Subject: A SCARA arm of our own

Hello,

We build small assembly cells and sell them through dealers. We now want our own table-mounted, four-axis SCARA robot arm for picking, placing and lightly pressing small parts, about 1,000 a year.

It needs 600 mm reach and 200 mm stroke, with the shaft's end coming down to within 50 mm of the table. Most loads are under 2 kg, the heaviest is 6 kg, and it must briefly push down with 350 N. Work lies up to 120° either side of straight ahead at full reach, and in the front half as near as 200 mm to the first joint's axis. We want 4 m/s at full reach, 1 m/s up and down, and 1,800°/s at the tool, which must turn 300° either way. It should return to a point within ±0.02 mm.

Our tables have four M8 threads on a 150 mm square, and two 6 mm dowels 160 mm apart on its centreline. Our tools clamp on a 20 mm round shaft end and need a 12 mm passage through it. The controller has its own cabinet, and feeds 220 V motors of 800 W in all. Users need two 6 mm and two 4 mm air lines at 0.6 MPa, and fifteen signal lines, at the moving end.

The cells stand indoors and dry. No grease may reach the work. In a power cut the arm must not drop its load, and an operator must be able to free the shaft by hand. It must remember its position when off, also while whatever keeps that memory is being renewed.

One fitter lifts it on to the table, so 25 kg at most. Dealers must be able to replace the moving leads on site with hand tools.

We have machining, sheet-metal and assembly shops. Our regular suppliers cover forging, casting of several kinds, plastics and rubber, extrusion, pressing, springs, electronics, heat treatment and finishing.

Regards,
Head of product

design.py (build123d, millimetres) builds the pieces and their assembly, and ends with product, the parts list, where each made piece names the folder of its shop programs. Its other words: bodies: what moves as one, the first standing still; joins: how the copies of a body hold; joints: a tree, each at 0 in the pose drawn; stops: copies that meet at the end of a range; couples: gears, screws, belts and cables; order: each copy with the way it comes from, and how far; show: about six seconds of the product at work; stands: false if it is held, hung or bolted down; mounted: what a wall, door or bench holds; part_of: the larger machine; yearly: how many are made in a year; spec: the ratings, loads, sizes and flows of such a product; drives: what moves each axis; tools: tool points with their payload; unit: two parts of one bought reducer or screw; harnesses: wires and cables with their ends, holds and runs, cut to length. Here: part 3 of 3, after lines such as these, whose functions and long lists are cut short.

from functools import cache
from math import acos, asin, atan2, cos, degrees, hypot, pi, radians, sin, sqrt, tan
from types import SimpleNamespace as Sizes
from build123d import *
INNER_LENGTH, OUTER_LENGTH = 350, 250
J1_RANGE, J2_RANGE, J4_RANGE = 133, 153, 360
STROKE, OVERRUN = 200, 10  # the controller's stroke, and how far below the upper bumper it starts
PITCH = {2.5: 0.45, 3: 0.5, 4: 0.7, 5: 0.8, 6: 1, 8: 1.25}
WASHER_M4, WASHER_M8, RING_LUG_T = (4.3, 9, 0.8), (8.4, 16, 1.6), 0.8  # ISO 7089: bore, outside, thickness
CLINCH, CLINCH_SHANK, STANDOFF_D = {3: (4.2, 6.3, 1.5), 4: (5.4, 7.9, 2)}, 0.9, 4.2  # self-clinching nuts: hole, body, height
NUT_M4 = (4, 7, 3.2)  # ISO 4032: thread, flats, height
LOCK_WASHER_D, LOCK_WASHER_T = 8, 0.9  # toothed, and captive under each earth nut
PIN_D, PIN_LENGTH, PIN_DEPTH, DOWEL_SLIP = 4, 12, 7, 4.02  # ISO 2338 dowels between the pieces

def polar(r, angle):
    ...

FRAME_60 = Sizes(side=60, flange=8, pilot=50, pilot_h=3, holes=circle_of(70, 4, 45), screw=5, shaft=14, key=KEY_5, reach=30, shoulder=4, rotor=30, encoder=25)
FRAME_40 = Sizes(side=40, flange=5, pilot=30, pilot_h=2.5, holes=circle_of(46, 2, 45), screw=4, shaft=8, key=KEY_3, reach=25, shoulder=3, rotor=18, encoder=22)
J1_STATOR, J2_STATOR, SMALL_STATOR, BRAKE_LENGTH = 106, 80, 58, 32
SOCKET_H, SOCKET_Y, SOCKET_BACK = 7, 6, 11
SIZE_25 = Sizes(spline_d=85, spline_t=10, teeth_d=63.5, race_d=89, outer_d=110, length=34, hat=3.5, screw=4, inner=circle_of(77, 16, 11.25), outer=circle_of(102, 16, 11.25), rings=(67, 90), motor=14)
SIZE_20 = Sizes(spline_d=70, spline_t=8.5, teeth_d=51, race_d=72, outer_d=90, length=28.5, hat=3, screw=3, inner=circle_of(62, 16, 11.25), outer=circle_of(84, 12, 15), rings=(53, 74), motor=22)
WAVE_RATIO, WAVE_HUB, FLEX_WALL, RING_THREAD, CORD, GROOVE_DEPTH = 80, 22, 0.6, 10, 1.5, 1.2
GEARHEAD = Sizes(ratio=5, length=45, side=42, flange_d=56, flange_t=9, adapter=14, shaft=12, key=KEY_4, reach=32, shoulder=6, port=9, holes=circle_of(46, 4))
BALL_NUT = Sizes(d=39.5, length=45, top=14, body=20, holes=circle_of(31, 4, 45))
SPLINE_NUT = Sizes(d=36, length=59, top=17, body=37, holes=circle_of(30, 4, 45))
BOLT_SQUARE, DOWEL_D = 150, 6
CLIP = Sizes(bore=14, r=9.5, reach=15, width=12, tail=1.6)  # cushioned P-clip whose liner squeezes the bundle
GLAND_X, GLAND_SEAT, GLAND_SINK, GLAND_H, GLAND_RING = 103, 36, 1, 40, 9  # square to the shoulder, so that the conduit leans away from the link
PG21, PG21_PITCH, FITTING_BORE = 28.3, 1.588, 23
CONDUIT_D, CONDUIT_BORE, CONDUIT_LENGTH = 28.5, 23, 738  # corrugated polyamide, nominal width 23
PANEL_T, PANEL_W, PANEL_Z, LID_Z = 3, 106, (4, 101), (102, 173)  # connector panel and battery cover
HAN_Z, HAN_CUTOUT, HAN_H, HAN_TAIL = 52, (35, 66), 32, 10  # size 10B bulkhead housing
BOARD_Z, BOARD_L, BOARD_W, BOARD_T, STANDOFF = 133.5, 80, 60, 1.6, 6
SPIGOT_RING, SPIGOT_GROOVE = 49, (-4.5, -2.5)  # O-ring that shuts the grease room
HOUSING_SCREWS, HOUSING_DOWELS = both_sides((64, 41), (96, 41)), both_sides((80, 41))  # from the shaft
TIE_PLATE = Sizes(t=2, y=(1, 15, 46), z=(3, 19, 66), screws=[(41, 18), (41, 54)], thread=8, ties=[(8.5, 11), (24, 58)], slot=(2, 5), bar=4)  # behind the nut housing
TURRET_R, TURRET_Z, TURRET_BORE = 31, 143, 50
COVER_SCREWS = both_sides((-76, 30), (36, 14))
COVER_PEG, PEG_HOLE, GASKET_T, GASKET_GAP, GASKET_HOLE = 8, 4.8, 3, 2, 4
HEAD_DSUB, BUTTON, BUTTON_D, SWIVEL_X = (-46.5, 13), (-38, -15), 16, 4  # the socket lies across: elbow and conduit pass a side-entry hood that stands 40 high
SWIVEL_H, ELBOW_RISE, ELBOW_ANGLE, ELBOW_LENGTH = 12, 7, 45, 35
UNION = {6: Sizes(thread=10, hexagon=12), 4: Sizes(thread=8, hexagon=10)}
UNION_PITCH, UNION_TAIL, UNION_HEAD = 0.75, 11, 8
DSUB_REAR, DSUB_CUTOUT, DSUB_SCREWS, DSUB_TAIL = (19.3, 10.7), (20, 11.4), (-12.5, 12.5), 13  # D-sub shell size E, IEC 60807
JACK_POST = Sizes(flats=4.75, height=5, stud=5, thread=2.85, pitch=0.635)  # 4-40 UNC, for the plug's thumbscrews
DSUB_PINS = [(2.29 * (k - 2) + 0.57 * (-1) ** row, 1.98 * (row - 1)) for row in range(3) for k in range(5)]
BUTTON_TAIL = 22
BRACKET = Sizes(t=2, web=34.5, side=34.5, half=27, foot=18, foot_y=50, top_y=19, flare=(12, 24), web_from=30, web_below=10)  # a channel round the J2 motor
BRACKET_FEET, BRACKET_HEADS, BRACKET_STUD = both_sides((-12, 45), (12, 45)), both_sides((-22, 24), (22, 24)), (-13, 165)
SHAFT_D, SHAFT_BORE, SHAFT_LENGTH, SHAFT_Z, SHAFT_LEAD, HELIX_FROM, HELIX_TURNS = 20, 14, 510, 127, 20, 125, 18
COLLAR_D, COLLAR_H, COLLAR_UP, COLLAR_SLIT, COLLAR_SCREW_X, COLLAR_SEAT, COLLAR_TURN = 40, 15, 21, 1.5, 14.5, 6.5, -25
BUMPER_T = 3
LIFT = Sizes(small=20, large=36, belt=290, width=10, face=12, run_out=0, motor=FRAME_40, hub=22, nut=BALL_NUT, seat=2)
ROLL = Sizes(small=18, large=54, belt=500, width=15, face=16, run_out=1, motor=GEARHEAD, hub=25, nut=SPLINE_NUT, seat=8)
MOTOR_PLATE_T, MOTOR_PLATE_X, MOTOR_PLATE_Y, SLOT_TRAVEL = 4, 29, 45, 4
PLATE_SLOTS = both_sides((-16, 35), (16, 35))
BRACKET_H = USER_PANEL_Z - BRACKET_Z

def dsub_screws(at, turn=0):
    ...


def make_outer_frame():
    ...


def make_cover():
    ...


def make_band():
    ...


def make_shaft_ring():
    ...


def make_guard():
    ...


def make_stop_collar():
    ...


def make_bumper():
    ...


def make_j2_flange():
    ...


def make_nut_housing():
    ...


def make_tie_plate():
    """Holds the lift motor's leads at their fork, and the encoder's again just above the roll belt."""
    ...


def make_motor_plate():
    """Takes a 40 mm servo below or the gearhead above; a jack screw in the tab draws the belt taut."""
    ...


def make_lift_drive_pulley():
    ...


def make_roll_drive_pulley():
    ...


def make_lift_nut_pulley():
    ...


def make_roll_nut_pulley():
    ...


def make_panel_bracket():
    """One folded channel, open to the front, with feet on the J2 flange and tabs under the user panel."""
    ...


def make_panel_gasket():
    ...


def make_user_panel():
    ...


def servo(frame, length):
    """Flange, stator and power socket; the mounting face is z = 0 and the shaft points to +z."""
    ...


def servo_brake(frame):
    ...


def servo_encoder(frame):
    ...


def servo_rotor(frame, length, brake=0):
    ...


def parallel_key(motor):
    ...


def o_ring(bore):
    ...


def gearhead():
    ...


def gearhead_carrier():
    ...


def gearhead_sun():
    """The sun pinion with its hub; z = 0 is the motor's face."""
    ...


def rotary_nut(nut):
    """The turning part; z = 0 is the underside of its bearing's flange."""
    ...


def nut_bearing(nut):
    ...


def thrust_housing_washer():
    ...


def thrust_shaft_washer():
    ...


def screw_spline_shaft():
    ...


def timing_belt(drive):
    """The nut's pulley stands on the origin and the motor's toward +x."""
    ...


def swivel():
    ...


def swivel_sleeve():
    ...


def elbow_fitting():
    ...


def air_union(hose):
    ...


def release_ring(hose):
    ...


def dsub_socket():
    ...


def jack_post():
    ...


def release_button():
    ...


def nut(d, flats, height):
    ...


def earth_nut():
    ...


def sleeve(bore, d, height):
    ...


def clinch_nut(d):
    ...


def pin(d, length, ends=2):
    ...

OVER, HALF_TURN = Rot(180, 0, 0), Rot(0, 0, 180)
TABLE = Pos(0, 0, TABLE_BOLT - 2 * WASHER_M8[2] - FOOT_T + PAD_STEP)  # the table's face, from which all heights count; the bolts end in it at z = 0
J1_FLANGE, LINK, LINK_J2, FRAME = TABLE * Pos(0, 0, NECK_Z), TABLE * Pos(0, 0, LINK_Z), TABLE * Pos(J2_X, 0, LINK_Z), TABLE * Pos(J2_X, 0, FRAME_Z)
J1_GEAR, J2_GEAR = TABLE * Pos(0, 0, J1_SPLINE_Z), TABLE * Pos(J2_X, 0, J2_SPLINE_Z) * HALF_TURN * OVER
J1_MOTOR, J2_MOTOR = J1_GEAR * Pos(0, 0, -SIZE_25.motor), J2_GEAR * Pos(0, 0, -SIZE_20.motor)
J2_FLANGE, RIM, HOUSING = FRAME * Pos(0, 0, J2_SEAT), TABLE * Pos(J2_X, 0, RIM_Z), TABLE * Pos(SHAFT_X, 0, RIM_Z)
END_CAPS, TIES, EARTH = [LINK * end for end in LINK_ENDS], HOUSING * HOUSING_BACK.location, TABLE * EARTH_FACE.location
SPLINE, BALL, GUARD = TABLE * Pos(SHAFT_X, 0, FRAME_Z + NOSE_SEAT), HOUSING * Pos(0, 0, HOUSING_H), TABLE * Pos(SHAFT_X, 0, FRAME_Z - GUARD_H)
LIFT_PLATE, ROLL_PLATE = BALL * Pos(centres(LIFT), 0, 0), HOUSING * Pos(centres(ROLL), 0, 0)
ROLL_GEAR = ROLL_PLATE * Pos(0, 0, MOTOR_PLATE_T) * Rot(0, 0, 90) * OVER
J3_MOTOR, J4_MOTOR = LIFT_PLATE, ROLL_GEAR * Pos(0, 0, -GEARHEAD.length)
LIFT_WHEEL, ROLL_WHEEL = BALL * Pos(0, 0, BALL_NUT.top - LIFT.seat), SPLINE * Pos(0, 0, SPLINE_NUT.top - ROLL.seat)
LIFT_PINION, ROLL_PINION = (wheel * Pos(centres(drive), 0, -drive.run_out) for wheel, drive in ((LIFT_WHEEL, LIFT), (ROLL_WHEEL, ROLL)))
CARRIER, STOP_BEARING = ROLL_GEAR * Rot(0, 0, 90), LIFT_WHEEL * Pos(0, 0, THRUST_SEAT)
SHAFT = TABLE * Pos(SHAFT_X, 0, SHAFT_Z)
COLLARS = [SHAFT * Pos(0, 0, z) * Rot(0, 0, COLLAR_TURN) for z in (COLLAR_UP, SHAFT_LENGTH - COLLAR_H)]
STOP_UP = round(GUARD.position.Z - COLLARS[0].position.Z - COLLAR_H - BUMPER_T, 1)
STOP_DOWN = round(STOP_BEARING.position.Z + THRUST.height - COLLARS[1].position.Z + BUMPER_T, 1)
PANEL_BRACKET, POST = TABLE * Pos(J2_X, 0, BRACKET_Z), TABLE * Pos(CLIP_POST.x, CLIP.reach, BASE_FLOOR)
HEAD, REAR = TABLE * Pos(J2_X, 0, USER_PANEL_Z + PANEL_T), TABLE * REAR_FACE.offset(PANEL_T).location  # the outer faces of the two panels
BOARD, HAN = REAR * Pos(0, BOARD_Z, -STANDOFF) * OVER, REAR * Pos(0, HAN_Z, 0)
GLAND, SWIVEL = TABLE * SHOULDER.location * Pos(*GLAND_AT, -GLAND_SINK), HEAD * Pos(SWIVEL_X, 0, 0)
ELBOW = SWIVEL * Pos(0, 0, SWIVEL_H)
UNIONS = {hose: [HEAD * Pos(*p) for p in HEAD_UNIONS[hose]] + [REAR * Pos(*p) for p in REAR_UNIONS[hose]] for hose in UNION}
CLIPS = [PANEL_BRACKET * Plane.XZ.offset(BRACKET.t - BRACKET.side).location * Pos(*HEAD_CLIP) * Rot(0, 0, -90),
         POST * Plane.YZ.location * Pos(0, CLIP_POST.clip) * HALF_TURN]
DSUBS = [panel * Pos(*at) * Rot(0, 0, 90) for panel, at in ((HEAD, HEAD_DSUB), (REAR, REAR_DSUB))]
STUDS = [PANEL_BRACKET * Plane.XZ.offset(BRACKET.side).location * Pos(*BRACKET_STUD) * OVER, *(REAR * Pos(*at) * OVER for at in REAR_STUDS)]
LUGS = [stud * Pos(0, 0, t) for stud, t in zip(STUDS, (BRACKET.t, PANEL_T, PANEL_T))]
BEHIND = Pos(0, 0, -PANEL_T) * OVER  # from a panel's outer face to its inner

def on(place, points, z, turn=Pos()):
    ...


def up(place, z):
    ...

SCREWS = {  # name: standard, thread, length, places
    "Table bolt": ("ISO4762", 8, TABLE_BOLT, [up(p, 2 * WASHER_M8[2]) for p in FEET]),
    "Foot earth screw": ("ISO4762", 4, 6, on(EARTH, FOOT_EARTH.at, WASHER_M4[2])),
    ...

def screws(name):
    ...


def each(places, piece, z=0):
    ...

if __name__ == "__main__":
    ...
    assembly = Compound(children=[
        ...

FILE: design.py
        up(J2_GEAR, SIZE_20.length - GROOVE_DEPTH / 2) * o_ring(SIZE_20.rings[1]),  # J2 link O ring-1
        FRAME * make_outer_frame(),  # Outer frame-1
        J2_FLANGE * make_j2_flange(),  # J2 flange-1
        up(J2_FLANGE, sum(SPIGOT_GROOVE) / 2) * o_ring(SPIGOT_RING),  # J2 flange O ring-1
        J2_MOTOR * servo(FRAME_60, J2_STATOR),  # J2 motor-1
        J2_MOTOR * servo_rotor(FRAME_60, J2_STATOR),  # J2 rotor-1
        up(J2_MOTOR, -J2_STATOR) * servo_encoder(FRAME_60),  # J2 encoder-1
        *each([J3_MOTOR, J4_MOTOR], servo(FRAME_40, SMALL_STATOR)),  # Shaft motor
        *each([J3_MOTOR, J4_MOTOR], servo_rotor(FRAME_40, SMALL_STATOR, BRAKE_LENGTH)),  # Shaft motor rotor
        *each([J3_MOTOR, J4_MOTOR], servo_brake(FRAME_40), -SMALL_STATOR),  # Shaft motor brake
        *each([J3_MOTOR, J4_MOTOR], servo_encoder(FRAME_40), -SMALL_STATOR - BRAKE_LENGTH),  # Shaft motor encoder
        ROLL_GEAR * gearhead(),  # Gearhead-1
        CARRIER * gearhead_carrier(),  # Gearhead carrier-1
        CARRIER * parallel_key(GEARHEAD),  # Gearhead key-1
        *each([J3_MOTOR, J4_MOTOR], parallel_key(FRAME_40)),  # Shaft motor key
        J4_MOTOR * gearhead_sun(),  # Gearhead sun-1
        *each([LIFT_PLATE, ROLL_PLATE], make_motor_plate()),  # Motor plate
        *each(on(LIFT_PLATE, PLATE_SLOTS, MOTOR_PLATE_T) + on(ROLL_PLATE, PLATE_SLOTS, MOTOR_PLATE_T), sleeve(*WASHER_M4)),  # Plate washer
        LIFT_PINION * make_lift_drive_pulley(),  # Lift drive pulley-1
        LIFT_WHEEL * make_lift_nut_pulley(),  # Lift nut pulley-1
        STOP_BEARING * thrust_housing_washer(),  # Stop bearing-1
        STOP_BEARING * thrust_shaft_washer(),  # Stop bearing ring-1
        up(LIFT_WHEEL, (LIFT.face - LIFT.width) / 2) * timing_belt(LIFT),  # Lift belt-1
        ROLL_PINION * make_roll_drive_pulley(),  # Roll drive pulley-1
        ROLL_WHEEL * make_roll_nut_pulley(),  # Roll nut pulley-1
        ROLL_WHEEL * timing_belt(ROLL),  # Roll belt-1
        HOUSING * make_nut_housing(),  # Nut housing-1
        TIES * make_tie_plate(),  # Tie plate-1
        *each(on(HOUSING, HOUSING_DOWELS, 0.5 - PIN_DEPTH), pin(PIN_D, PIN_LENGTH)),  # Housing dowel
        BALL * nut_bearing(BALL_NUT),  # Ball nut bearing-1
        BALL * rotary_nut(BALL_NUT),  # Ball nut-1
        SPLINE * nut_bearing(SPLINE_NUT),  # Spline nut bearing-1
        SPLINE * rotary_nut(SPLINE_NUT),  # Spline nut-1
        SHAFT * screw_spline_shaft(),  # Shaft-1
        GUARD * make_guard(),  # Guard-1
        *each(COLLARS, make_stop_collar()),  # Stop collar
        *each([up(COLLARS[0], COLLAR_H), up(COLLARS[1], -BUMPER_T)], make_bumper()),  # Bumper
        PANEL_BRACKET * make_panel_bracket(),  # Panel bracket-1
        *each(on(PANEL_BRACKET, BRACKET_HEADS, BRACKET_H - BRACKET.t, OVER), clinch_nut(3)),  # Bracket nut
        up(CLIPS[0], -BRACKET.t) * OVER * clinch_nut(4),  # Clip nut-1
        *each(on(HEAD, COVER_SCREWS, -PANEL_T), sleeve(3, STANDOFF_D, COVER_PEG)),  # Cover peg
        HEAD * make_panel_gasket(),  # Panel gasket-1
        up(HEAD, -PANEL_T) * make_user_panel(),  # User panel-1
        SWIVEL * swivel(),  # Conduit swivel-1
        SWIVEL * swivel_sleeve(),  # Conduit swivel sleeve-1
        SWIVEL * BEHIND * nut(PG21, 36, 6),  # Conduit lock nut-1
        ELBOW * elbow_fitting(),  # Conduit elbow-1
        HEAD * Pos(*BUTTON) * release_button(),  # Brake button-1
        HEAD * Pos(*BUTTON) * BEHIND * nut(BUTTON_D, 19, 3),  # Brake button nut-1
        *each(DSUBS, dsub_socket()),  # User socket
        *each([p for at in DSUBS for p in on(at, dsub_screws((0, 0)), 1)], jack_post()),  # Jack post
        *each(UNIONS[6], air_union(6)),  # Large air union
        *each(UNIONS[4], air_union(4)),  # Small air union
        *each(UNIONS[6][0::2], release_ring(6)),  # Large blue release ring
        *each(UNIONS[6][1::2], release_ring(6)),  # Large black release ring
        *each(UNIONS[4][0::2], release_ring(4)),  # Small blue release ring
        *each(UNIONS[4][1::2], release_ring(4)),  # Small black release ring
        *each([p * BEHIND for p in UNIONS[6]], nut(UNION[6].thread, UNION[6].hexagon, 3)),  # Large union nut
        *each([p * BEHIND for p in UNIONS[4]], nut(UNION[4].thread, UNION[4].hexagon, 3)),  # Small union nut
        *each(STUDS, pin(4, 10, ends=1)),  # Earth stud
        *each(LUGS, earth_nut(), RING_LUG_T),  # Earth nut
        RIM * make_cover(),  # Cover-1

        RIM * make_band(),  # Band-1
        up(HOUSING, TURRET_Z) * make_shaft_ring(),  # Shaft ring-1
        *screws("Table bolt"),  # Table bolt
        *screws("Foot earth screw"),  # Foot earth screw
        *screws("Bottom plate screw"),  # Bottom plate screw
        *screws("Board screw"),  # Board screw
        *screws("Connector panel screw"),  # Connector panel screw
        *screws("Main connector screw"),  # Main connector screw
        *screws("Battery cover screw"),  # Battery cover screw
        *screws("Clip post screw"),  # Clip post screw
        *screws("Clip screw"),  # Clip screw
        *screws("J1 flange screw"),  # J1 flange screw
        *screws("J1 spline screw"),  # J1 spline screw
        *screws("J1 motor screw"),  # J1 motor screw
        *screws("J1 link screw"),  # J1 link screw
        *screws("J1 stop screw"),  # J1 stop screw
        *screws("Wave generator screw"),  # Wave generator screw
        *screws("Joint cap screw"),  # Joint cap screw
        *screws("End cap screw"),  # End cap screw
        *screws("J2 link screw"),  # J2 link screw
        *screws("J2 spline screw"),  # J2 spline screw
        *screws("J2 flange screw"),  # J2 flange screw
        *screws("J2 motor screw"),  # J2 motor screw
        *screws("J2 stop screw"),  # J2 stop screw
        *screws("J2 striker screw"),  # J2 striker screw
        *screws("Spline nut screw"),  # Spline nut screw
        *screws("Ball nut screw"),  # Ball nut screw
        *screws("Roll pulley screw"),  # Roll pulley screw
        *screws("Lift pulley screw"),  # Lift pulley screw
        *screws("Stop bearing screw"),  # Stop bearing screw
        *screws("Tie plate screw"),  # Tie plate screw
        *screws("Guard screw"),  # Guard screw
        *screws("Housing screw"),  # Housing screw
        *screws("Gearhead screw"),  # Gearhead screw
        *screws("Sun set screw"),  # Sun set screw
        *screws("J4 motor screw"),  # J4 motor screw
        *screws("J3 motor screw"),  # J3 motor screw
        *screws("Roll plate screw"),  # Roll plate screw
        *screws("Lift plate screw"),  # Lift plate screw
        *screws("Jack screw"),  # Jack screw
        *screws("Pulley set screw"),  # Pulley set screw
        *screws("Collar screw"),  # Collar screw
        *screws("Bracket screw"),  # Bracket screw
        *screws("User panel screw"),  # User panel screw
        *screws("Cover screw"),  # Cover screw
        *screws("Band screw"),  # Band screw
    ])


# ================================================================ product
def point(place, x=0, y=0, z=0):
    return [round(v, 2) for v in (place * Pos(x, y, z)).position]


def heading(place, x=0, y=0, z=0):
    return [round(v, 4) for v in (place * Pos(x, y, z)).position - place.position]


def copies(name, *numbers):
    return [f"{name}-{n}" for n in numbers or range(1, len(SCREWS[name][3]) + 1)]


def one(*names):
    return [f"{name}-1" for name in names]


def all_of(*names):
    return [copy for name in names for copy in copies(name)]


def made(name, material, finish):
    return {name: {"folder": name.lower().replace(" ", "_"), "material": material, "finish": finish}}


def thread(d, z0, z1, at=((0, 0),), male=False, pitch=None):
    return [{"male": male, "d": d, "pitch": pitch or PITCH[d], "from": [x, y, z0], "to": [x, y, z1]} for x, y in at]


def unit(bought, parts):
    """parts: name: material, finish, grams and, if it has any, threads."""
    return {name: {"bought": bought, "material": material, "finish": finish, "grams": grams, **({"threads": more[0]} if more else {})} for name, (material, finish, grams, *more) in parts.items()}


def servo_unit(axis, watts, grams):
    return unit(f"AC servo motor 60 mm 220 V {watts} W with absolute encoder", {
        f"{axis} motor": ("aluminium", "black paint", grams[0]),
        f"{axis} rotor": ("steel", "steel", grams[1], thread(5, FRAME_60.reach, FRAME_60.reach - 12)),
        f"{axis} encoder": ("plastic", "dark grey plastic", 80)})


def reducer_unit(axis, number, size, grams):
    top = size.length - size.hat
    return unit(f"strain wave reducer, hat type, size {number}, {WAVE_RATIO}:1, with sealed crossed roller bearing", {
        f"{axis} circular spline": ("steel", "steel", grams[0]),
        f"{axis} bearing inner ring": ("steel", "steel", grams[1], thread(size.screw, size.spline_t, size.spline_t + RING_THREAD, size.inner)),
        f"{axis} bearing outer ring": ("steel", "steel", grams[2], thread(size.screw, top, top - RING_THREAD, size.outer)),
        f"{axis} flexspline": ("steel", "steel", grams[3]),
        f"{axis} wave generator": ("steel", "steel", grams[4])})


def union_unit(name, hose):
    d = UNION[hose].thread
    return {**unit(f"push-in bulkhead union for {hose} mm air hose, M{d}x{UNION_PITCH}", {
        f"{name} air union": ("brass", "brass", d, thread(d, 0, -UNION_TAIL, male=True, pitch=UNION_PITCH)),
        f"{name} blue release ring": ("acetal (POM)", "#2f86e0 plastic", 0.2),
        f"{name} black release ring": ("acetal (POM)", "black plastic", 0.2)}),
        **unit(f"bulkhead nut M{d}x{UNION_PITCH}", {f"{name} union nut": ("brass", "brass", 1, thread(d, 0, 3, pitch=UNION_PITCH))})}


SILVER, BLUE = "#c6c7c9 paint", "#0a6fd2 plastic"
PIECES = {
    # The three castings go out to be solution treated and aged to T6 before they are cut.
    **made("Base", "aluminium A356", SILVER),
    **made("Bottom plate", "steel DC01", "zinc steel"),
    **made("Connector panel", "steel DC01", "zinc steel"),
    **made("Battery board", "FR4", "green plastic"),
    **made("Battery cover", "steel DC01", "zinc steel"),
    **made("Clip post", "steel DC01", "zinc steel"),
    **made("J1 flange", "aluminium 6061-T6", "aluminium"),
    **made("End washer", "free-cutting steel 11SMnPb30", "blackened steel"),
    **made("Inner link", "aluminium A356", SILVER),
    **made("Link end cap", "ABS", SILVER),
    **made("Joint cap", "aluminium 5052-H32", "#b4b5b7 paint"),
    **made("Outer frame", "aluminium A356", SILVER),
    **made("J2 flange", "aluminium 6061-T6", "aluminium"),
    **made("Nut housing", "aluminium 6061-T6", "aluminium"),
    **made("Motor plate", "mild steel S235", "zinc steel"),
    **made("Lift drive pulley", "aluminium 6061-T6", "aluminium"),
    **made("Lift nut pulley", "aluminium 6061-T6", "dark grey anodised aluminium"),
    **made("Roll drive pulley", "aluminium 6061-T6", "aluminium"),
    **made("Roll nut pulley", "aluminium 6061-T6", "aluminium"),
    **made("Guard", "aluminium 6061-T6", "aluminium"),
    **made("Stop collar", "stainless steel 303", "stainless steel"),
    **made("Bumper", "rubber NBR", "#b39a5e rubber"),
    **made("Panel bracket", "aluminium 5052-H32", "aluminium"),
    **made("Panel gasket", "foam", "black rubber"),
    **made("User panel", "steel DC01", "#4a4a4e paint"),
    **made("Cover", "PC-ABS", "#f4f4f6 plastic"),
    **made("Band", "ABS", BLUE),
    **made("Shaft ring", "ABS", BLUE),
    **made("Tie plate", "aluminium 5052-H32", "aluminium"),
    **servo_unit("J1", 400, (1080, 440)),
    **servo_unit("J2", 200, (790, 330)),
    **unit("AC servo motor 40 mm 220 V 100 W 6000 rpm with 24 V spring brake and absolute encoder", {
        "Shaft motor": ("aluminium", "black paint", 330),
        "Shaft motor rotor": ("steel", "steel", 120),
        "Shaft motor brake": ("steel", "blackened steel", 260),
        "Shaft motor encoder": ("plastic", "dark grey plastic", 40)}),
    **reducer_unit("J1", 25, SIZE_25, (170, 430, 440, 100, 180)),
    **reducer_unit("J2", 20, SIZE_20, (105, 225, 265, 55, 115)),
    **unit("precision planetary gearbox 42 mm 5:1, backlash 3 arcmin at most", {
        "Gearhead": ("steel", "steel", 270, thread(4, 0, -GEARHEAD.flange_t, GEARHEAD.holes) + thread(4, -GEARHEAD.length, 9 - GEARHEAD.length, FRAME_40.holes)),
        "Gearhead carrier": ("steel", "steel", 80),
        "Gearhead sun": ("steel", "steel", 40, [{"male": False, "d": 4, "pitch": PITCH[4], "from": [9, 0, GEARHEAD.port], "to": [3.5, 0, GEARHEAD.port]}])}),
    **unit("ball screw spline shaft 20 x 20 x 510, hollow, with rotary ball nut", {
        "Shaft": ("hardened steel", "steel", 610),
        "Ball nut": ("hardened steel", "steel", 290, thread(4, BALL_NUT.top, BALL_NUT.top - RING_THREAD, BALL_NUT.holes)),
        "Ball nut bearing": ("hardened steel", "steel", 170)}),
    **unit("rotary ball spline nut 20 with angular contact bearing", {
        "Spline nut": ("hardened steel", "steel", 290, thread(4, SPLINE_NUT.top, SPLINE_NUT.top - RING_THREAD, SPLINE_NUT.holes)),
        "Spline nut bearing": ("hardened steel", "steel", 270)}),
    **unit(f"timing belt HTD {LIFT.belt}-5M-{LIFT.width}", {"Lift belt": ("rubber CR", "black rubber", 12)}),
    **unit(f"timing belt HTD {ROLL.belt}-5M-{ROLL.width}", {"Roll belt": ("rubber CR", "black rubber", 30)}),
    **unit("radial shaft seal DIN 3760 22x35x7 NBR", {"Lip seal": ("rubber NBR", "black rubber", 7)}),
    **unit("parallel key DIN 6885 A 5x5x20", {"Key": ("steel C45", "steel", 4)}),
    **unit("parallel key DIN 6885 A 4x4x20", {"Gearhead key": ("steel C45", "steel", 2.4)}),
    **unit("parallel key DIN 6885 A 3x3x18", {"Shaft motor key": ("steel C45", "steel", 1.2)}),
    **unit("thrust ball bearing 51105, 25x42x11, banded and greased", {"Stop bearing": ("hardened steel", "steel", 34), "Stop bearing ring": ("hardened steel", "blackened steel", 26)}),
    **unit(f"cushioned P-clip {CLIP.bore} x {CLIP.width} for M4, EPDM lined", {"Harness clip": ("steel", "black rubber", 8)}),
    **{f"{axis} {place} O ring": {"bought": f"ORING {bore}x{CORD}", "material": "rubber NBR"} for axis, size in (("J1", SIZE_25), ("J2", SIZE_20)) for place, bore in zip(("spline", "link"), size.rings)},
    "J2 flange O ring": {"bought": f"ORING {SPIGOT_RING}x{CORD}", "material": "rubber NBR"},
    **unit("heavy-duty connector, size 10B bulkhead housing with two levers, 42 crimp contacts 250 V 10 A", {
        "Main connector": ("aluminium", "#6d7074 paint", 110),
        "Main connector insert": ("PC", "light grey plastic", 85),
        "Main connector lever": ("steel", "zinc steel", 20)}),
    **unit("straight swivel fitting PG21 for 28.5 mm corrugated conduit", {
        "Conduit fitting": ("PA6", "black plastic", 7, thread(PG21, 0, -10, male=True, pitch=PG21_PITCH)),
        "Conduit fitting grip": ("PA6", "black plastic", 20)}),
    **unit("45 degree elbow fitting PG21 for 28.5 mm corrugated conduit", {"Conduit elbow": ("PA6", "black plastic", 30, thread(PG21, 0, -7, male=True, pitch=PG21_PITCH))}),
    **unit("flanged conduit swivel PG21", {
        "Conduit swivel": ("PA6", "black plastic", 8, thread(PG21, 0, -9, male=True, pitch=PG21_PITCH)),
        "Conduit swivel sleeve": ("acetal (POM)", "black plastic", 2, thread(PG21, SWIVEL_H, 1.5, pitch=PG21_PITCH))}),
    **unit("lock nut PG21", {"Conduit lock nut": ("PA6", "black plastic", 4, thread(PG21, 0, 6, pitch=PG21_PITCH))}),
    **unit("lit push button 16 mm 24 V 1 A with clear cap and JST PH header", {"Brake button": ("PC", "#c3c8ee plastic", 10, thread(BUTTON_D, 0, -10, male=True, pitch=1))}),
    **unit("panel nut M16x1", {"Brake button nut": ("brass", "brass", 3, thread(BUTTON_D, 0, 3, pitch=1))}),
    **unit("D-sub panel socket, 15 pins high density, with a 20-pin DF13 header whose every fourth pin is the shell", {"User socket": ("steel", "zinc steel", 9)}),
    **unit("D-sub jack post, 4-40 UNC female, M3x5 male", {"Jack post": ("brass", "nickel", 1, thread(3, 0, -JACK_POST.stud, male=True) + thread(JACK_POST.thread, JACK_POST.height, 1, pitch=JACK_POST.pitch))}),
    **union_unit("Large", 6),
    **union_unit("Small", 4),
    "Standoff": {"bought": f"STANDOFF M3x{STANDOFF}"},
    "Earth stud": {"bought": "STUD M4x10"},
    **unit("hexagon nut M4 with captive toothed lock washer", {"Earth nut": ("steel", "zinc steel", 1, thread(4, LOCK_WASHER_T, LOCK_WASHER_T + NUT_M4[2]))}),
    "Main connector nut": {"bought": "ISO4032 M4"},
    "Table washer": {"bought": "ISO7089 M8"},
    "Cover peg": {"bought": f"STANDOFF M3x{COVER_PEG}"},
    "Bracket nut": {"bought": "CLINCH M3"},
    "Clip nut": {"bought": "CLINCH M4"},
    "Plate washer": {"bought": "ISO7089 M4"},
    "Foot earth washer": {"bought": "ISO7089 M4"},
    **{f"{place} dowel": {"bought": f"ISO2338 {PIN_D}x{PIN_LENGTH}"} for place in ("Housing", "Flange")},
    # Cap screws are class 12.9, which the reducers and the stop screws need. Screws go in with thread locker, earth screws bare;
    # those of band, cover and end caps have a dry nylon patch instead, as the liquid cracks ABS and PC-ABS.
    **{name: {"bought": f"{standard} M{d}x{length}", "finish": "zinc steel" if standard == "ISO4762" else "stainless steel"} for name, (standard, d, length, _) in SCREWS.items()},
}
PIECES["Table bolt"]["hosted"] = True
PIECES["Foot earth screw"]["finish"] = "copper"


def small_servo(n):
    return [f"Shaft motor{part}-{n}" for part in ("", " brake", " encoder")]


def union_parts(size, n):
    """A union with its release ring: blue on the odd ones, black on the even."""
    return [f"{size} air union-{n}", f"{size} {('black', 'blue')[n % 2]} release ring-{(n + 1) // 2}"]


def rotor_parts(axis, n):
    return [*one(f"{axis} rotor", f"{axis} wave generator"), f"Key-{n}", f"End washer-{n}", f"Wave generator screw-{n}"]


BODIES = {
    "base": ["Base-1"],
    "J1 rotor": rotor_parts("J1", 1),
    "inner link": [*one("Inner link", *(f"{axis} {part}" for axis in ("J1", "J2") for part in ("flexspline", "bearing outer ring", "link O ring"))),
                   *copies("Link end cap", 1, 2), *copies("Joint cap", 1, 2), *all_of("J1 link screw", "J1 stop screw", "Joint cap screw", "End cap screw", "J2 link screw", "J2 stop screw")],
    "outer link": [*one("Outer frame", "J2 circular spline", "J2 bearing inner ring", "J2 spline O ring", "J2 flange", "J2 flange O ring", "J2 motor", "J2 encoder", "Gearhead", "Nut housing", "Ball nut bearing", "Spline nut bearing",
                        "Guard", "Lift belt", "Roll belt", "Tie plate", "Panel bracket", "Harness clip", "Clip nut", "Clip screw", "Panel gasket",
                        "User panel", "Conduit swivel", "Conduit lock nut", "Brake button", "Brake button nut", "User socket", "Earth stud", "Earth nut", "Cover", "Band", "Shaft ring"),
                   "Lip seal-2", *small_servo(1), *small_servo(2), *copies("Plate washer", *range(1, 9)), *copies("Bracket nut", 1, 2, 3, 4), *copies("Cover peg", 1, 2, 3, 4),
                   *(copy for name in ("Motor plate", "Housing dowel", "Large union nut", "Small union nut", "Jack post") for copy in copies(name, 1, 2)),
                   *(copy for size in ("Large", "Small") for n in (1, 2) for copy in union_parts(size, n)),
                   *all_of("J2 spline screw", "J2 flange screw", "J2 motor screw", "J2 striker screw", "Spline nut screw", "Ball nut screw", "Guard screw", "Housing screw", "Gearhead screw", "J4 motor screw", "J3 motor screw",
                           "Roll plate screw", "Lift plate screw", "Jack screw", "Tie plate screw", "Bracket screw", "User panel screw", "Cover screw", "Band screw")],
    "J2 rotor": rotor_parts("J2", 2),
    "conduit elbow": one("Conduit elbow", "Conduit swivel sleeve"),
    "conduit foot": one("Conduit fitting grip"),
    "spline nut": [*one("Spline nut", "Roll nut pulley"), *all_of("Roll pulley screw")],
    "shaft": ["Shaft-1", *copies("Stop collar", 1, 2), *copies("Bumper", 1, 2), *all_of("Collar screw")],
    "ball nut": [*one("Ball nut", "Lift nut pulley", "Stop bearing"), *all_of("Lift pulley screw", "Stop bearing screw")],
    "stop ring": one("Stop bearing ring"),
    "J3 rotor": [*one("Shaft motor rotor", "Shaft motor key", "Lift drive pulley"), *copies("Pulley set screw", 3, 4)],
    "J4 gear": [*one("Gearhead carrier", "Gearhead key", "Roll drive pulley"), *copies("Pulley set screw", 1, 2)],
    "J4 rotor": ["Shaft motor rotor-2", "Shaft motor key-2", "Gearhead sun-1", "Sun set screw-1"],
}


def joint(name, on_body, moves, place, kind="hinge", **more):
    return {"name": name, "type": kind, "on": on_body, "moves": moves, "at": point(place), "axis": [0, 0, 1], **more}


ABOVE, BELOW, FRONT, BACK = [0, 0, 1], [0, 0, -1], [-1, 0, 0], [1, 0, 0]


def put(names, way=None, travel=60, **more):
    return {"put": [names] if isinstance(names, str) else names, **({"from": way, "travel": travel} if way else {}), **more}


def drive_in(name, *numbers):
    """Screws that point the same way."""
    _, _, length, places = SCREWS[name]
    return put(copies(name, *numbers), heading(places[numbers[0] - 1 if numbers else 0], z=1), length + 12)


def keyed_servo(axis, n, side):
    return {"group": f"{axis} servo", "steps": [put(one(f"{axis} motor", f"{axis} rotor", f"{axis} encoder")), put(f"Key-{n}", side, 20)]}


def servo_steps(axis, side):
    return [put(f"@{axis} servo", side), drive_in(f"{axis} motor screw")]


def end_washer_steps(n, side):
    return [put(f"End washer-{n}", side), drive_in("Wave generator screw", n)]


def reducer(axis):
    return one(*(f"{axis} {part}" for part in ("circular spline", "bearing inner ring", "bearing outer ring", "flexspline")))


def panel_steps(numbers, socket_number, outside, inside):
    """Air unions and user socket of one panel."""
    steps = [step for size in ("Large", "Small") for n in numbers for step in (put(union_parts(size, n), outside), put(f"{size} union nut-{n}", inside, 20))]
    return [*steps, put(f"User socket-{socket_number}", outside), put(copies("Jack post", *numbers), outside, 20)]


ORDER = [
    put("Base-1"),
    put("Bottom plate-1", BELOW), drive_in("Bottom plate screw"), put("Clip post-1", path=[[0, 0, 10], [70, 0, 0]]), drive_in("Clip post screw"),
    put(one("Conduit fitting", "Conduit fitting grip"), heading(GLAND, z=1)), put("Flange dowel-1", ABOVE),
    keyed_servo("J1", 1, BACK),
    # A wave generator is oval, and enters its flexspline from the toothed end only.
    {"group": "J1 reducer", "steps": [put(reducer("J1")), put("J1 wave generator-1", BELOW)]},
    {"group": "J1 drive", "steps": [put("J1 flange-1"), put("Lip seal-1", ABOVE), put("J1 spline O ring-1", ABOVE), put("@J1 reducer", ABOVE), drive_in("J1 spline screw"),
                                    *servo_steps("J1", BELOW), *end_washer_steps(1, ABOVE)]},
    put("@J1 drive", ABOVE, 180), drive_in("J1 flange screw"),
    put("J1 link O ring-1", ABOVE),
    {"group": "link", "steps": [put("Inner link-1"), drive_in("J1 stop screw"), drive_in("J2 stop screw"), put("Link end cap-1", BACK), put("Link end cap-2", FRONT), drive_in("End cap screw")]},
    put("@link", ABOVE), drive_in("J1 link screw"), put("Joint cap-1", ABOVE), drive_in("Joint cap screw", 1, 2),
    put("J2 link O ring-1", ABOVE), put(reducer("J2"), ABOVE), drive_in("J2 link screw"), put("Joint cap-2", BELOW), drive_in("Joint cap screw", 3, 4),
    put("J2 spline O ring-1", ABOVE),
    {"group": "frame", "steps": [put("Outer frame-1"), drive_in("J2 striker screw"), put(copies("Housing dowel", 1, 2), ABOVE)]},
    put("@frame", ABOVE), drive_in("J2 spline screw"),
    keyed_servo("J2", 2, FRONT),
    {"group": "J2 drive", "steps": [put("J2 flange-1"), put("Lip seal-2", BELOW), put("J2 flange O ring-1", BELOW), *servo_steps("J2", ABOVE), put("J2 wave generator-1", BELOW), *end_washer_steps(2, BELOW)]},
    put("@J2 drive", ABOVE, 80), drive_in("J2 flange screw"),
    put(one("Spline nut bearing", "Spline nut"), ABOVE, 90), drive_in("Spline nut screw"),
    put("Guard-1", BELOW), drive_in("Guard screw", 1), drive_in("Guard screw", 2),
    put("Roll nut pulley-1", ABOVE), drive_in("Roll pulley screw"),
    {"group": "J4 servo", "steps": [put([*small_servo(2), "Shaft motor rotor-2"]), put("Shaft motor key-2", heading(J4_MOTOR, x=1), 20)]},
    {"group": "roll drive", "steps": [put(one("Gearhead", "Gearhead carrier", "Gearhead sun")), put("Gearhead key-1", BACK, 20), put("@J4 servo", ABOVE), drive_in("J4 motor screw"), drive_in("Sun set screw"),
                                      put("Motor plate-2", BELOW), drive_in("Gearhead screw"), put("Roll drive pulley-1", BELOW), drive_in("Pulley set screw", 1), drive_in("Pulley set screw", 2)]},
    # Both belts are endless, and are slipped over their pulleys while the motor plate is loose
    put("@roll drive", ABOVE), put("Roll belt-1", in_place="wound"), drive_in("Jack screw", 1), put(copies("Plate washer", 5, 6, 7, 8), ABOVE), drive_in("Roll plate screw"),
    put("Nut housing-1", ABOVE), drive_in("Housing screw"),
    # The ball nut's screws go in loose; the shaft is stroked from end to end, which centres the nut, and then they are tightened.
    put(one("Shaft", "Ball nut", "Ball nut bearing"), ABOVE, 330), drive_in("Ball nut screw"), put("Lift nut pulley-1", ABOVE, 210), drive_in("Lift pulley screw"),
    put(one("Stop bearing", "Stop bearing ring"), ABOVE, 180), drive_in("Stop bearing screw", 1), drive_in("Stop bearing screw", 2),
    {"group": "lift drive", "steps": [put([*small_servo(1), "Shaft motor rotor-1"]), put("Shaft motor key-1", BACK, 20), put("Motor plate-1", ABOVE), drive_in("J3 motor screw"),
                                      put("Lift drive pulley-1", ABOVE), drive_in("Pulley set screw", 3), drive_in("Pulley set screw", 4)]},
    put("@lift drive", ABOVE, 200), put("Lift belt-1", in_place="wound"), drive_in("Jack screw", 2), put(copies("Plate washer", 1, 2, 3, 4), ABOVE), drive_in("Lift plate screw"),
    {"group": "bracket", "steps": [put("Panel bracket-1"), put("Earth stud-1", [0, -1, 0]), put("Clip nut-1", [0, 1, 0]), put(copies("Bracket nut", 1, 2, 3, 4), BELOW, 210)]},
    put("@bracket", ABOVE, 120), drive_in("Bracket screw"),
    {"group": "user panel", "steps": [put("User panel-1"), put(copies("Cover peg", 1, 2, 3, 4), BELOW), *panel_steps((1, 2), 1, ABOVE, BELOW), put("Brake button-1", ABOVE), put("Brake button nut-1", BELOW),
                                      put(one("Conduit swivel", "Conduit swivel sleeve"), ABOVE), put("Conduit lock nut-1", BELOW)]},
    put("@user panel", ABOVE), drive_in("User panel screw"),
    # The harness is laid now. Its clip comes in open through the channel's front, is closed round it, and is screwed through the hole in the far side.
    put("Harness clip-1", path=[[0, -3, 0], [-28, 0, 0], [0, 60, 0]]), put("Clip screw-1", [0, -1, 0], 90),
    # The tie plate slides in behind the lift motor's leads once they are plugged.
    put("Tie plate-1", [0, 1, 0]), drive_in("Tie plate screw"),
    put("Earth nut-1", path=[[0, 12, 0], [-35, 0, 0], [0, -60, 0]]), put("Panel gasket-1", ABOVE),
    {"group": "cover", "steps": [put("Cover-1"), put("Shaft ring-1", ABOVE)]},
    put("@cover", ABOVE, 300), put("Band-1", ABOVE, 300), drive_in("Band screw"), drive_in("Cover screw"), put("Conduit elbow-1", ABOVE),
    put("Harness clip-2", BACK), put("Clip screw-2", BACK),
    # The rear earth nuts go on over their lugs when the panel is wired
    {"group": "connector panel", "steps": [put("Connector panel-1"), put(copies("Earth stud", 2, 3), BACK), put(copies("Earth nut", 2, 3), FRONT), *panel_steps((3, 4), 2, BACK, FRONT),
                                           put([*one("Main connector", "Main connector insert"), *copies("Main connector lever", 1, 2)], BACK), drive_in("Main connector screw"),
                                           put(copies("Main connector nut", 1, 2, 3, 4), FRONT)]},
    put("@connector panel", BACK), drive_in("Connector panel screw"),
    {"group": "battery cover", "steps": [put("Battery cover-1"), put(copies("Standoff", 1, 2, 3, 4), BACK), put("Battery board-1", FRONT), drive_in("Board screw")]},
    put("@battery cover", BACK), drive_in("Battery cover screw"),
    put("Bumper-1", BELOW), put("Stop collar-1", BELOW), put("Bumper-2", ABOVE), put("Stop collar-2", ABOVE), drive_in("Collar screw"),
    put("Foot earth washer-1", BACK), drive_in("Foot earth screw"), put(copies("Table washer", 1, 2, 3, 4), ABOVE), put(copies("Table washer", 5, 6, 7, 8), ABOVE), drive_in("Table bolt"),
]

# Every rail comes from the control box through the main connector; its stop circuit cuts the drives and drops the brakes.
#   220 V three-phase from four servo drives: J1 2.6 A (7.8 peak), J2 1.55 A (4.7), J3 and J4 0.9 A (2.7); contacts 1 to 16
#   24 V from the drives' brake outputs: J3 and J4 brakes, 0.3 A each; contacts 19 to 22
#   24 V input and output of the controller: brake release button and its lamp, 20 mA; contacts 25 to 28
#   in a power cut a relay in the control box switches these brakes and this button over to a 24 V battery, and the button feeds the brakes through a second relay
#   5 V, 0.5 A, and four data pairs: contacts 31 to 40, to J5 of the battery board, which adds 3.6 V for the encoders
#   screens: contact 41, and a drain wire on its own pin of every encoder plug; the board's standoffs earth them on the base
#   protective earth: the insert's leading earth terminal to a stud of the connector panel, and from a second stud to the outer link
# The 15 user lines, five triples screened from shell to shell, and four air hoses run from the rear panel to the user panel. The drives guard the motors against overload.
# The arm's harness is a wear part with plugs at both ends. It is crimped and tested on the bench; the housings of its base end are pushed on after threading.
# Plugs, wires and their ways inside
SERVOS = {  # place, frame, stator and brake length, stator, encoder, wire, amps
    1: (J1_MOTOR, FRAME_60, J1_STATOR, 0, "J1 motor-1", "J1 encoder-1", "AWG20", 2.6),
    2: (J2_MOTOR, FRAME_60, J2_STATOR, 0, "J2 motor-1", "J2 encoder-1", "AWG22", 1.55),
    3: (J3_MOTOR, FRAME_40, SMALL_STATOR, BRAKE_LENGTH, "Shaft motor-1", "Shaft motor encoder-1", "AWG24", 0.9),
    4: (J4_MOTOR, FRAME_40, SMALL_STATOR, BRAKE_LENGTH, "Shaft motor-2", "Shaft motor encoder-2", "AWG24", 0.9),
}
PHASES = {"U": "red", "V": "white", "W": "black", "PE": "green-yellow"}
COLOURS = ["red", "black", "blue", "violet", "orange", "brown", "green", "yellow", "grey", "white"]
STRAND_D = {2: 1.8, 3: 1.9}
ENCODER_SUPPLY = [("+5V", 1, "red", 0.13), ("GND", 2, "black", 0.13), ("BAT", 5, "orange", 0.02)]
HOSES = [(f"air{hose}{letter}", size, hose, n, colour) for size, hose in (("Large", 6), ("Small", 4)) for n, (letter, colour) in enumerate((("a", "blue"), ("b", "black")))]
CONDUIT_ARCH = [(119, 326), (101, 414), (55, 492), (-13, 560), (-92, 604), (-167, 623), (-228, 621), (-281, 603)]
ELBOW_MOUTH = up(ELBOW, ELBOW_RISE) * Rot(0, ELBOW_ANGLE, 0)


def wire_end(copy, by, place, **more):
    """The wires leave along the place's z, in a row along its x."""
    return {"on": copy, "by": by, "at": point(place), "out": heading(place, z=1), "row": heading(place, x=1), **more}


def servo_side(n):
    place, frame, stator, *_ = SERVOS[n]
    return place * Pos(frame.side / 2 + SOCKET_H, 0, SOCKET_BACK - stator)


def motor_plug(n, **more):
    return {f"motor{n}": wire_end(SERVOS[n][4], "Micro-Fit 2x3", servo_side(n) * Pos(0, -SOCKET_Y, 0) * Rot(0, 90, 0), keyed="marked sleeve and length of the lead", **more)}


def encoder_plugs(n, **more):
    _, frame, _, brake, _, encoder, *_ = SERVOS[n]
    return {f"encoder{n}": wire_end(encoder, "DF11 2x3", servo_side(n) * Pos(0, SOCKET_Y, -brake - frame.encoder) * Rot(0, 90, 90), keyed="marked sleeve and length of the lead", **more),
            f"board{n}": {"board": "Battery board-1", "ref": f"J{n}"}}


def motor_lines(n):
    """Net, contact of the main connector, pin at the far end, wire, amps."""
    *_, gauge, amps = SERVOS[n]
    return [(net if net == "PE" else f"{net}{n}", 4 * n - 4 + k, f"motor{n}.{k}", f"{gauge} PTFE 600 V {colour}", 0 if net == "PE" else amps) for k, (net, colour) in enumerate(PHASES.items(), 1)]


def screened(d, start, end, nets, amps, first=0, mm2=0.08):
    """A jacketed cable that lies still. The drain wire takes the pin after the last core."""
    cores = [[net, str(first + k), str(k), COLOURS[(k - 1) % len(COLOURS)], amps[min(k, len(amps)) - 1]] for k, net in enumerate(nets, 1)]
    drain = ["SCREEN", str(first + len(nets) + 1), str(len(nets) + 1), "drain", 0]
    return {"kind": f"{len(nets)}x{mm2} screened PTFE robot cable, twisted pairs", "d": d, "from": start, "to": end, "cores": [*cores, drain]}


def strand(start, end, nets, drain, amps):
    """Two or three twisted cores in a served screen and a thin skin, fine enough to twist in the swivels. nets: pin: net."""
    cores = [[net, str(k), str(k), COLOURS[(k - 1) % len(COLOURS)], amps] for k, net in nets.items()]
    return {"kind": f"{len(nets)}x0.05 screened PTFE robot cable, twisted, thin wall", "d": STRAND_D[len(nets)], "from": start, "to": end, "cores": [*cores, ["SCREEN", str(drain), str(drain), "drain", 0]]}


def inline_plugs(way, mates=None):
    """One half of each of the two plug pairs between the panel's loom and the arm's harness."""
    return {name: {"by": f"Micro-Fit 2x{len(lines) // 2}", "at": point(TABLE, *INLINE_AT[name]), "out": [0, 0, way], "row": [0, 1, 0], **({"mates": f"{mates}.{name}"} if mates else {})} for name, lines in INLINE.items()}


def clip_hold(n, **more):
    return {"by": f"Harness clip-{n}", "at": point(CLIPS[n - 1], CLIP.reach, 0, CLIP.r), "along": heading(CLIPS[n - 1], y=1), **more}


def tie_hold(n, d):
    """A cable tie round a bar of the tie plate and leads that are d across."""
    return {"tie": "Tie plate-1", "at": point(TIES, *TIE_PLATE.ties[n], TIE_PLATE.t + d / 2), "along": BELOW, "after": "Tie plate screw-1"}


def lead(start, length, end, *way):
    return [start, length, *(point(TABLE, *at) for at in way), end]


INLINE = {
    "power": [line for n in (2, 3, 4) for line in motor_lines(n)],
    "brakes": [*((f"BRAKE{n}{pole}", 2 * n + 13 + k, f"motor{n}.{5 + k}", f"AWG26 PTFE {colour}", 0.3) for n in (3, 4) for k, (pole, colour) in enumerate((("+", "yellow"), ("-", "blue")))),
               *((net, 24 + k, f"button.{k}", f"AWG26 PTFE {colour}", 0.02) for k, (net, colour) in enumerate(zip(("+24V", "0V", "RELEASE", "LAMP"), COLOURS), 1))],
}
INLINE_AT = {"power": (50, -40, 75), "brakes": (45, 42, 70)}
ENDS = {
    **inline_plugs(-1, "Panel loom"),
    **motor_plug(2), **motor_plug(3), **motor_plug(4, exit=BACK), **encoder_plugs(2), **encoder_plugs(3, exit=ABOVE), **encoder_plugs(4, exit=BELOW),
    "button": wire_end("Brake button-1", "JST PH 4", HEAD * Pos(*BUTTON, -BUTTON_TAIL) * OVER),
    **{f"user {where}": wire_end(f"User socket-{n + 1}", "DF13 2x10", up(DSUBS[n], -DSUB_TAIL) * OVER) for n, where in enumerate(("head", "rear"))},
    **{f"earth {where}": {"on": f"Earth stud-{n + 1}", "by": "ring M4", "at": point(LUGS[n]), "out": BELOW, "row": heading(LUGS[n], z=1)} for n, where in enumerate(("head", "panel", "rear"))},
    **{f"{name} {where}": wire_end(f"{size} air union-{n + k + 1}", "fitting", up(UNIONS[hose][n + k], -UNION_TAIL) * OVER) for name, size, hose, n, _ in HOSES for k, where in ((0, "head"), (2, "rear"))},
}
for name in (*INLINE, "board2", "board3", "board4", "user rear"):
    ENDS[name]["fitted_in_place"] = True
LOOM_ENDS = {
    "main": wire_end("Main connector-1", "heavy-duty 42", up(HAN, -HAN_TAIL) * OVER, drawn="Main connector insert-1", amps=10),
    "feed": {"board": "Battery board-1", "ref": "J5"}, "earth panel": ENDS.pop("earth panel"), **motor_plug(1), **inline_plugs(1, "Arm"),
}
FEED_NETS = ["+5V", "GND", *(f"D{n}{pole}" for n in SERVOS for pole in "+-")]
HARNESSES = [
    {"name": "J1 encoder lead", "after": "J1 flange screw-1", "ends": encoder_plugs(1), "runs": [lead("board1", 130, "encoder1", (78, 36, 145), (72, 26, 108))],
     "cables": [screened(3.3, "board1", "encoder1", ["+5V", "GND", "D1+", "D1-", "BAT"], (0.13, 0.13, 0.02))]},
    {"name": "Arm", "after": "User panel screw-1", "ends": ENDS,
     "holds": {
         "base clip": clip_hold(2, after="Clip screw-2"),
         # The two fittings grip the conduit only; the greased bundle lies loose in it, and a braid from each clip guards it in the swivel
         # No screened strand is over 1.9 across, so each bears its swivel's whole turn between fitting and clip: 170 degrees in 170 mm, 118 in 135.
         "gland": {"by": "Conduit fitting grip-1", "at": point(GLAND, z=GLAND_H - 8), "along": heading(GLAND, z=1), "after": "Conduit elbow-1"},
         "elbow": {"by": "Conduit elbow-1", "at": point(ELBOW_MOUTH, z=ELBOW_LENGTH - 8), "along": heading(ELBOW_MOUTH, z=-1), "after": "Conduit elbow-1"},
         "head clip": clip_hold(1, after="Clip screw-1"),
         "board fork": {"at": point(TABLE, 52, -21, 115), "along": [0.4, 0, 1]},
         "lift fork": tie_hold(1, 4.6), "lift encoder tie": tie_hold(0, 4)},
     "runs": [
         {"via": lead("gland", CONDUIT_LENGTH, "elbow", *((x, 0, z) for x, z in CONDUIT_ARCH)), "cover": f"conduit {CONDUIT_BORE}"},
         {"via": lead("gland", 135, "base clip"), "cover": "braid"}, {"via": lead("elbow", 170, "head clip", (-332, 10, 475)), "cover": "braid"},
         lead("base clip", 90, "power"), lead("base clip", 100, "brakes", (62, 0, 52)),
         # These have slack for the battery cover and the connector panel to be drawn out and plugged in the open.
         lead("base clip", 105, "board fork", (70, -10, 60), (50, -19, 85)), lead("board fork", 80, "board2"), lead("board fork", 68, "board3"), lead("board fork", 62, "board4"),
         lead("base clip", 150, "user rear", (72, -10, 56), (48, 8, 40), (66, 34, 35)), lead("base clip", 95, "earth rear"),
         lead("base clip", 120, "air6a rear", (72, -22, 40)), lead("base clip", 90, "air6b rear"), lead("base clip", 103, "air4a rear", (76, -20, 52)), lead("base clip", 105, "air4b rear", (78, -16, 58), (76, -32, 72)),
         lead("head clip", 80, "earth head"), lead("head clip", 100, "user head", (-400, 14, 455)), lead("head clip", 85, "button"),
         lead("head clip", 103, "air6a head"), lead("head clip", 96, "air6b head"), lead("head clip", 105, "air4a head"), lead("head clip", 90, "air4b head"),
         lead("head clip", 90, "motor2"), lead("head clip", 88, "encoder2", (-415, 4, 440)), lead("head clip", 80, "motor4"), lead("head clip", 90, "encoder4"),
         lead("head clip", 146, "lift fork", (-430, 27, 428), (-478, 24, 428)), lead("lift fork", 54, "motor3"), lead("lift fork", 52, "lift encoder tie"), {"via": lead("lift encoder tie", 26, "encoder3"), "cover": "sleeve"}],
     "wires": [*([net, f"{name}.{k}", pin_at, wire, amps] for name, lines in INLINE.items() for k, (net, _, pin_at, wire, amps) in enumerate(lines, 1)),
               *([net, f"board{n}.{k}", f"encoder{n}.{k}", f"AWG28 PTFE {colour}", amps] for n in (2, 3, 4) for net, k, colour, amps in ENCODER_SUPPLY),
               ["PE", "earth rear.1", "earth head.1", "1.5 mm2 PTFE flex green-yellow"]],
     "cables": [
         *(strand(f"board{n}", f"encoder{n}", {3: f"D{n}+", 4: f"D{n}-"}, 6, 0.02) for n in (2, 3, 4)),
         *(strand("user rear", "user head", {4 * n + k: f"USER{3 * n + k}" for k in (1, 2, 3)}, 4 * n + 4, 0.5) for n in range(len(DSUB_PINS) // 3)),
         *({"kind": f"{colour} PU hose {hose}x{hose * 0.75 - 0.5:g}", "d": hose, "from": f"{name} rear", "to": f"{name} head"} for name, _, hose, _, colour in HOSES)]},
    {"name": "Panel loom", "after": "Clip screw-2", "ends": LOOM_ENDS,
     "runs": [lead("main", 135, "power"), lead("main", 135, "brakes"), lead("main", 145, "motor1"), lead("main", 145, "feed", (88, 24, 56), (70, 38, 85), (78, 28, 118)), lead("main", 70, "earth panel")],
     "wires": [*([net, f"main.{contact}", f"{name}.{k}", wire, amps] for name, lines in INLINE.items() for k, (net, contact, _, wire, amps) in enumerate(lines, 1)),
               *([net, f"main.{contact}", *rest] for net, contact, *rest in motor_lines(1)),
               ["PE", "main.PE1", "earth panel.1", "1.5 mm2 PTFE green-yellow"]],
     "cables": [screened(4.6, "main", "feed", FEED_NETS, (0.5, 0.5, 0.02), first=30, mm2=0.14)]},
]


def arch_turn(j1):
    """How far the conduit's arch swings about its foot."""
    x, y = polar(INNER_LENGTH, j1)
    return round(degrees(atan2(y, x + GLAND_X)))


def arm_at(j1, j2):
    return {"J1": j1, "J2": j2, "base swivel": arch_turn(j1), "swivel": arch_turn(j1) - j1 - j2}


product = {
    "name": "Four-axis SCARA robot arm, 600 mm, 6 kg",
    "yearly": 1000,
    "pieces": PIECES,
    "bodies": BODIES,
    "joins": [
        # Standoffs, studs and sheet nuts are self-clinching: their heads and knurls sink into the sheet
        *([copy, f"{sheet}-1", "press"] for name, sheet in (("Standoff", "Battery cover"), ("Cover peg", "User panel"), ("Bracket nut", "Panel bracket")) for copy in copies(name, 1, 2, 3, 4)),
        ["Clip nut-1", "Panel bracket-1", "press"], ["Earth stud-1", "Panel bracket-1", "press"], *([copy, "Connector panel-1", "press"] for copy in copies("Earth stud", 2, 3)),
        ["Lip seal-1", "J1 flange-1", "press"], ["Lip seal-2", "J2 flange-1", "press"],
        ["Shaft ring-1", "Cover-1", "glue"],
        # The dowels are m6 in H7, a light drive fit, and are shut in between two blind holes
        ["Flange dowel-1", "Base-1", "press"],
        *(join for n in (1, 2) for join in ([f"Housing dowel-{n}", "Outer frame-1", "press"], [f"Stop collar-{n}", "Shaft-1", "clamp"], [f"Bumper-{n}", "Shaft-1", "press"])),
    ],
    "joints": [
        # The controller keeps the shaft out of the room behind the base, where plug and conduit stand: J1 beyond 60 with J2 beyond 140 to the same side.
        joint("J1", "base", "inner link", LINK, range=[-J1_RANGE, J1_RANGE]),  # the stop screw meets the flange's sector at 135
        joint("J2", "inner link", "outer link", J2_GEAR, range=[-J2_RANGE, J2_RANGE]),  # the stop screws meet at 154.5
        joint("J4", "outer link", "spline nut", SPLINE, range=[-J4_RANGE, J4_RANGE]),
        joint("J3", "spline nut", "shaft", SPLINE, "slide", range=[STOP_DOWN, STOP_UP]),  # bumper to bumper; the controller uses 200 of these 237
        joint("J1 rotor", "base", "J1 rotor", J1_MOTOR),
        joint("J2 rotor", "outer link", "J2 rotor", J2_MOTOR),
        joint("ball nut", "outer link", "ball nut", BALL),
        joint("J3 rotor", "outer link", "J3 rotor", J3_MOTOR),
        joint("J4 gear", "outer link", "J4 gear", ROLL_GEAR),
        joint("J4 rotor", "outer link", "J4 rotor", J4_MOTOR),
        joint("stop ring", "ball nut", "stop ring", STOP_BEARING, slack=True),
        # Both swivels turn freely and the conduit drags them
        joint("swivel", "outer link", "conduit elbow", SWIVEL, range=[-180, 180], slack=True),
        joint("base swivel", "base", "conduit foot", GLAND, axis=heading(GLAND, z=1), range=[-arch_turn(J1_RANGE), arch_turn(J1_RANGE)], slack=True),
    ],
    "stops": [{"joint": "J3", "at": STOP_UP, "between": ["Bumper-1", "Guard-1"]}, {"joint": "J3", "at": STOP_DOWN, "between": ["Bumper-2", "Stop bearing ring-1"]}],

    "couples": [
        {"follows": "J1 rotor", "drive": "J1", "ratio": -WAVE_RATIO, "between": one("J1 wave generator", "J1 flexspline"), "unit": True},
        {"follows": "J2 rotor", "drive": "J2", "ratio": WAVE_RATIO, "between": one("J2 wave generator", "J2 circular spline"), "unit": True},
        {"follows": "ball nut", "drive": "J3", "ratio": -360 / SHAFT_LEAD, "between": one("Ball nut", "Shaft"), "unit": True},  # it also turns 1:1 with J4 to keep the height
        {"follows": "J3 rotor", "drive": "ball nut", "ratio": LIFT.large / LIFT.small, "between": one("Lift drive pulley", "Lift nut pulley"), "belt": "Lift belt-1"},
        {"follows": "J4 gear", "drive": "J4", "ratio": ROLL.large / ROLL.small, "between": one("Roll drive pulley", "Roll nut pulley"), "belt": "Roll belt-1"},
        {"follows": "J4 rotor", "drive": "J4 gear", "ratio": GEARHEAD.ratio, "between": one("Gearhead sun", "Gearhead carrier"), "unit": True},
    ],
    "drives": [  # motors of 1.27, 0.64 and 0.32 N m, three times that at peak; 75% through a strain wave unit, which caps the peak, 86% to the lift, 92% to the roll
        {"joint": "J1", "by": one("J1 motor", "J1 rotor"), "rated": 76, "peak": 137, "speed": 315, "brake": False},
        {"joint": "J2", "by": one("J2 motor", "J2 rotor"), "rated": 38, "peak": 74, "speed": 375, "brake": False},
        {"joint": "J3", "by": one("Shaft motor", "Shaft motor rotor"), "rated": 150, "peak": 350, "speed": 1100, "brake": True, "with": "J4"},
        {"joint": "J4", "by": ["Shaft motor-2", "Shaft motor rotor-2"], "rated": 4.4, "peak": 13, "speed": 2000, "brake": True},
    ],
    "tools": [{"on": "Shaft-1", "at": point(SHAFT), "payload_kg": 6}],
    "harnesses": HARNESSES,
    "order": ORDER,
    "show": [
        {"move": {**arm_at(55, 80), "J3": STOP_UP - OVERRUN, "J4": -180}, "seconds": 1.2},
        {"move": {"J3": STOP_UP - OVERRUN - STROKE}, "seconds": 0.5},
        {"move": {"J3": STOP_UP - OVERRUN}, "seconds": 0.5},
        {"move": {**arm_at(-80, -75), "J4": 180}, "seconds": 1.6},
        {"move": {"J3": STOP_UP - OVERRUN - STROKE}, "seconds": 0.5},
        {"move": {"J3": STOP_UP - OVERRUN}, "seconds": 0.5},
        {"move": {**arm_at(0, 0), "J3": 0, "J4": 0}, "seconds": 1.2},
    ],
    "stands": False,
    "part_of": "work cell with a steel table",
    "mounted": ["Base-1", *copies("Table bolt")],
    "spec": {"grams": 20000, "volts": 220, "watts": 800, "mates": [["Base-1", f"holes {BOLT_SQUARE}"]], "loads": [{"on": "Shaft-1", "newtons": 350, "way": [0, 0, 1], "at": point(SHAFT)}]},
}
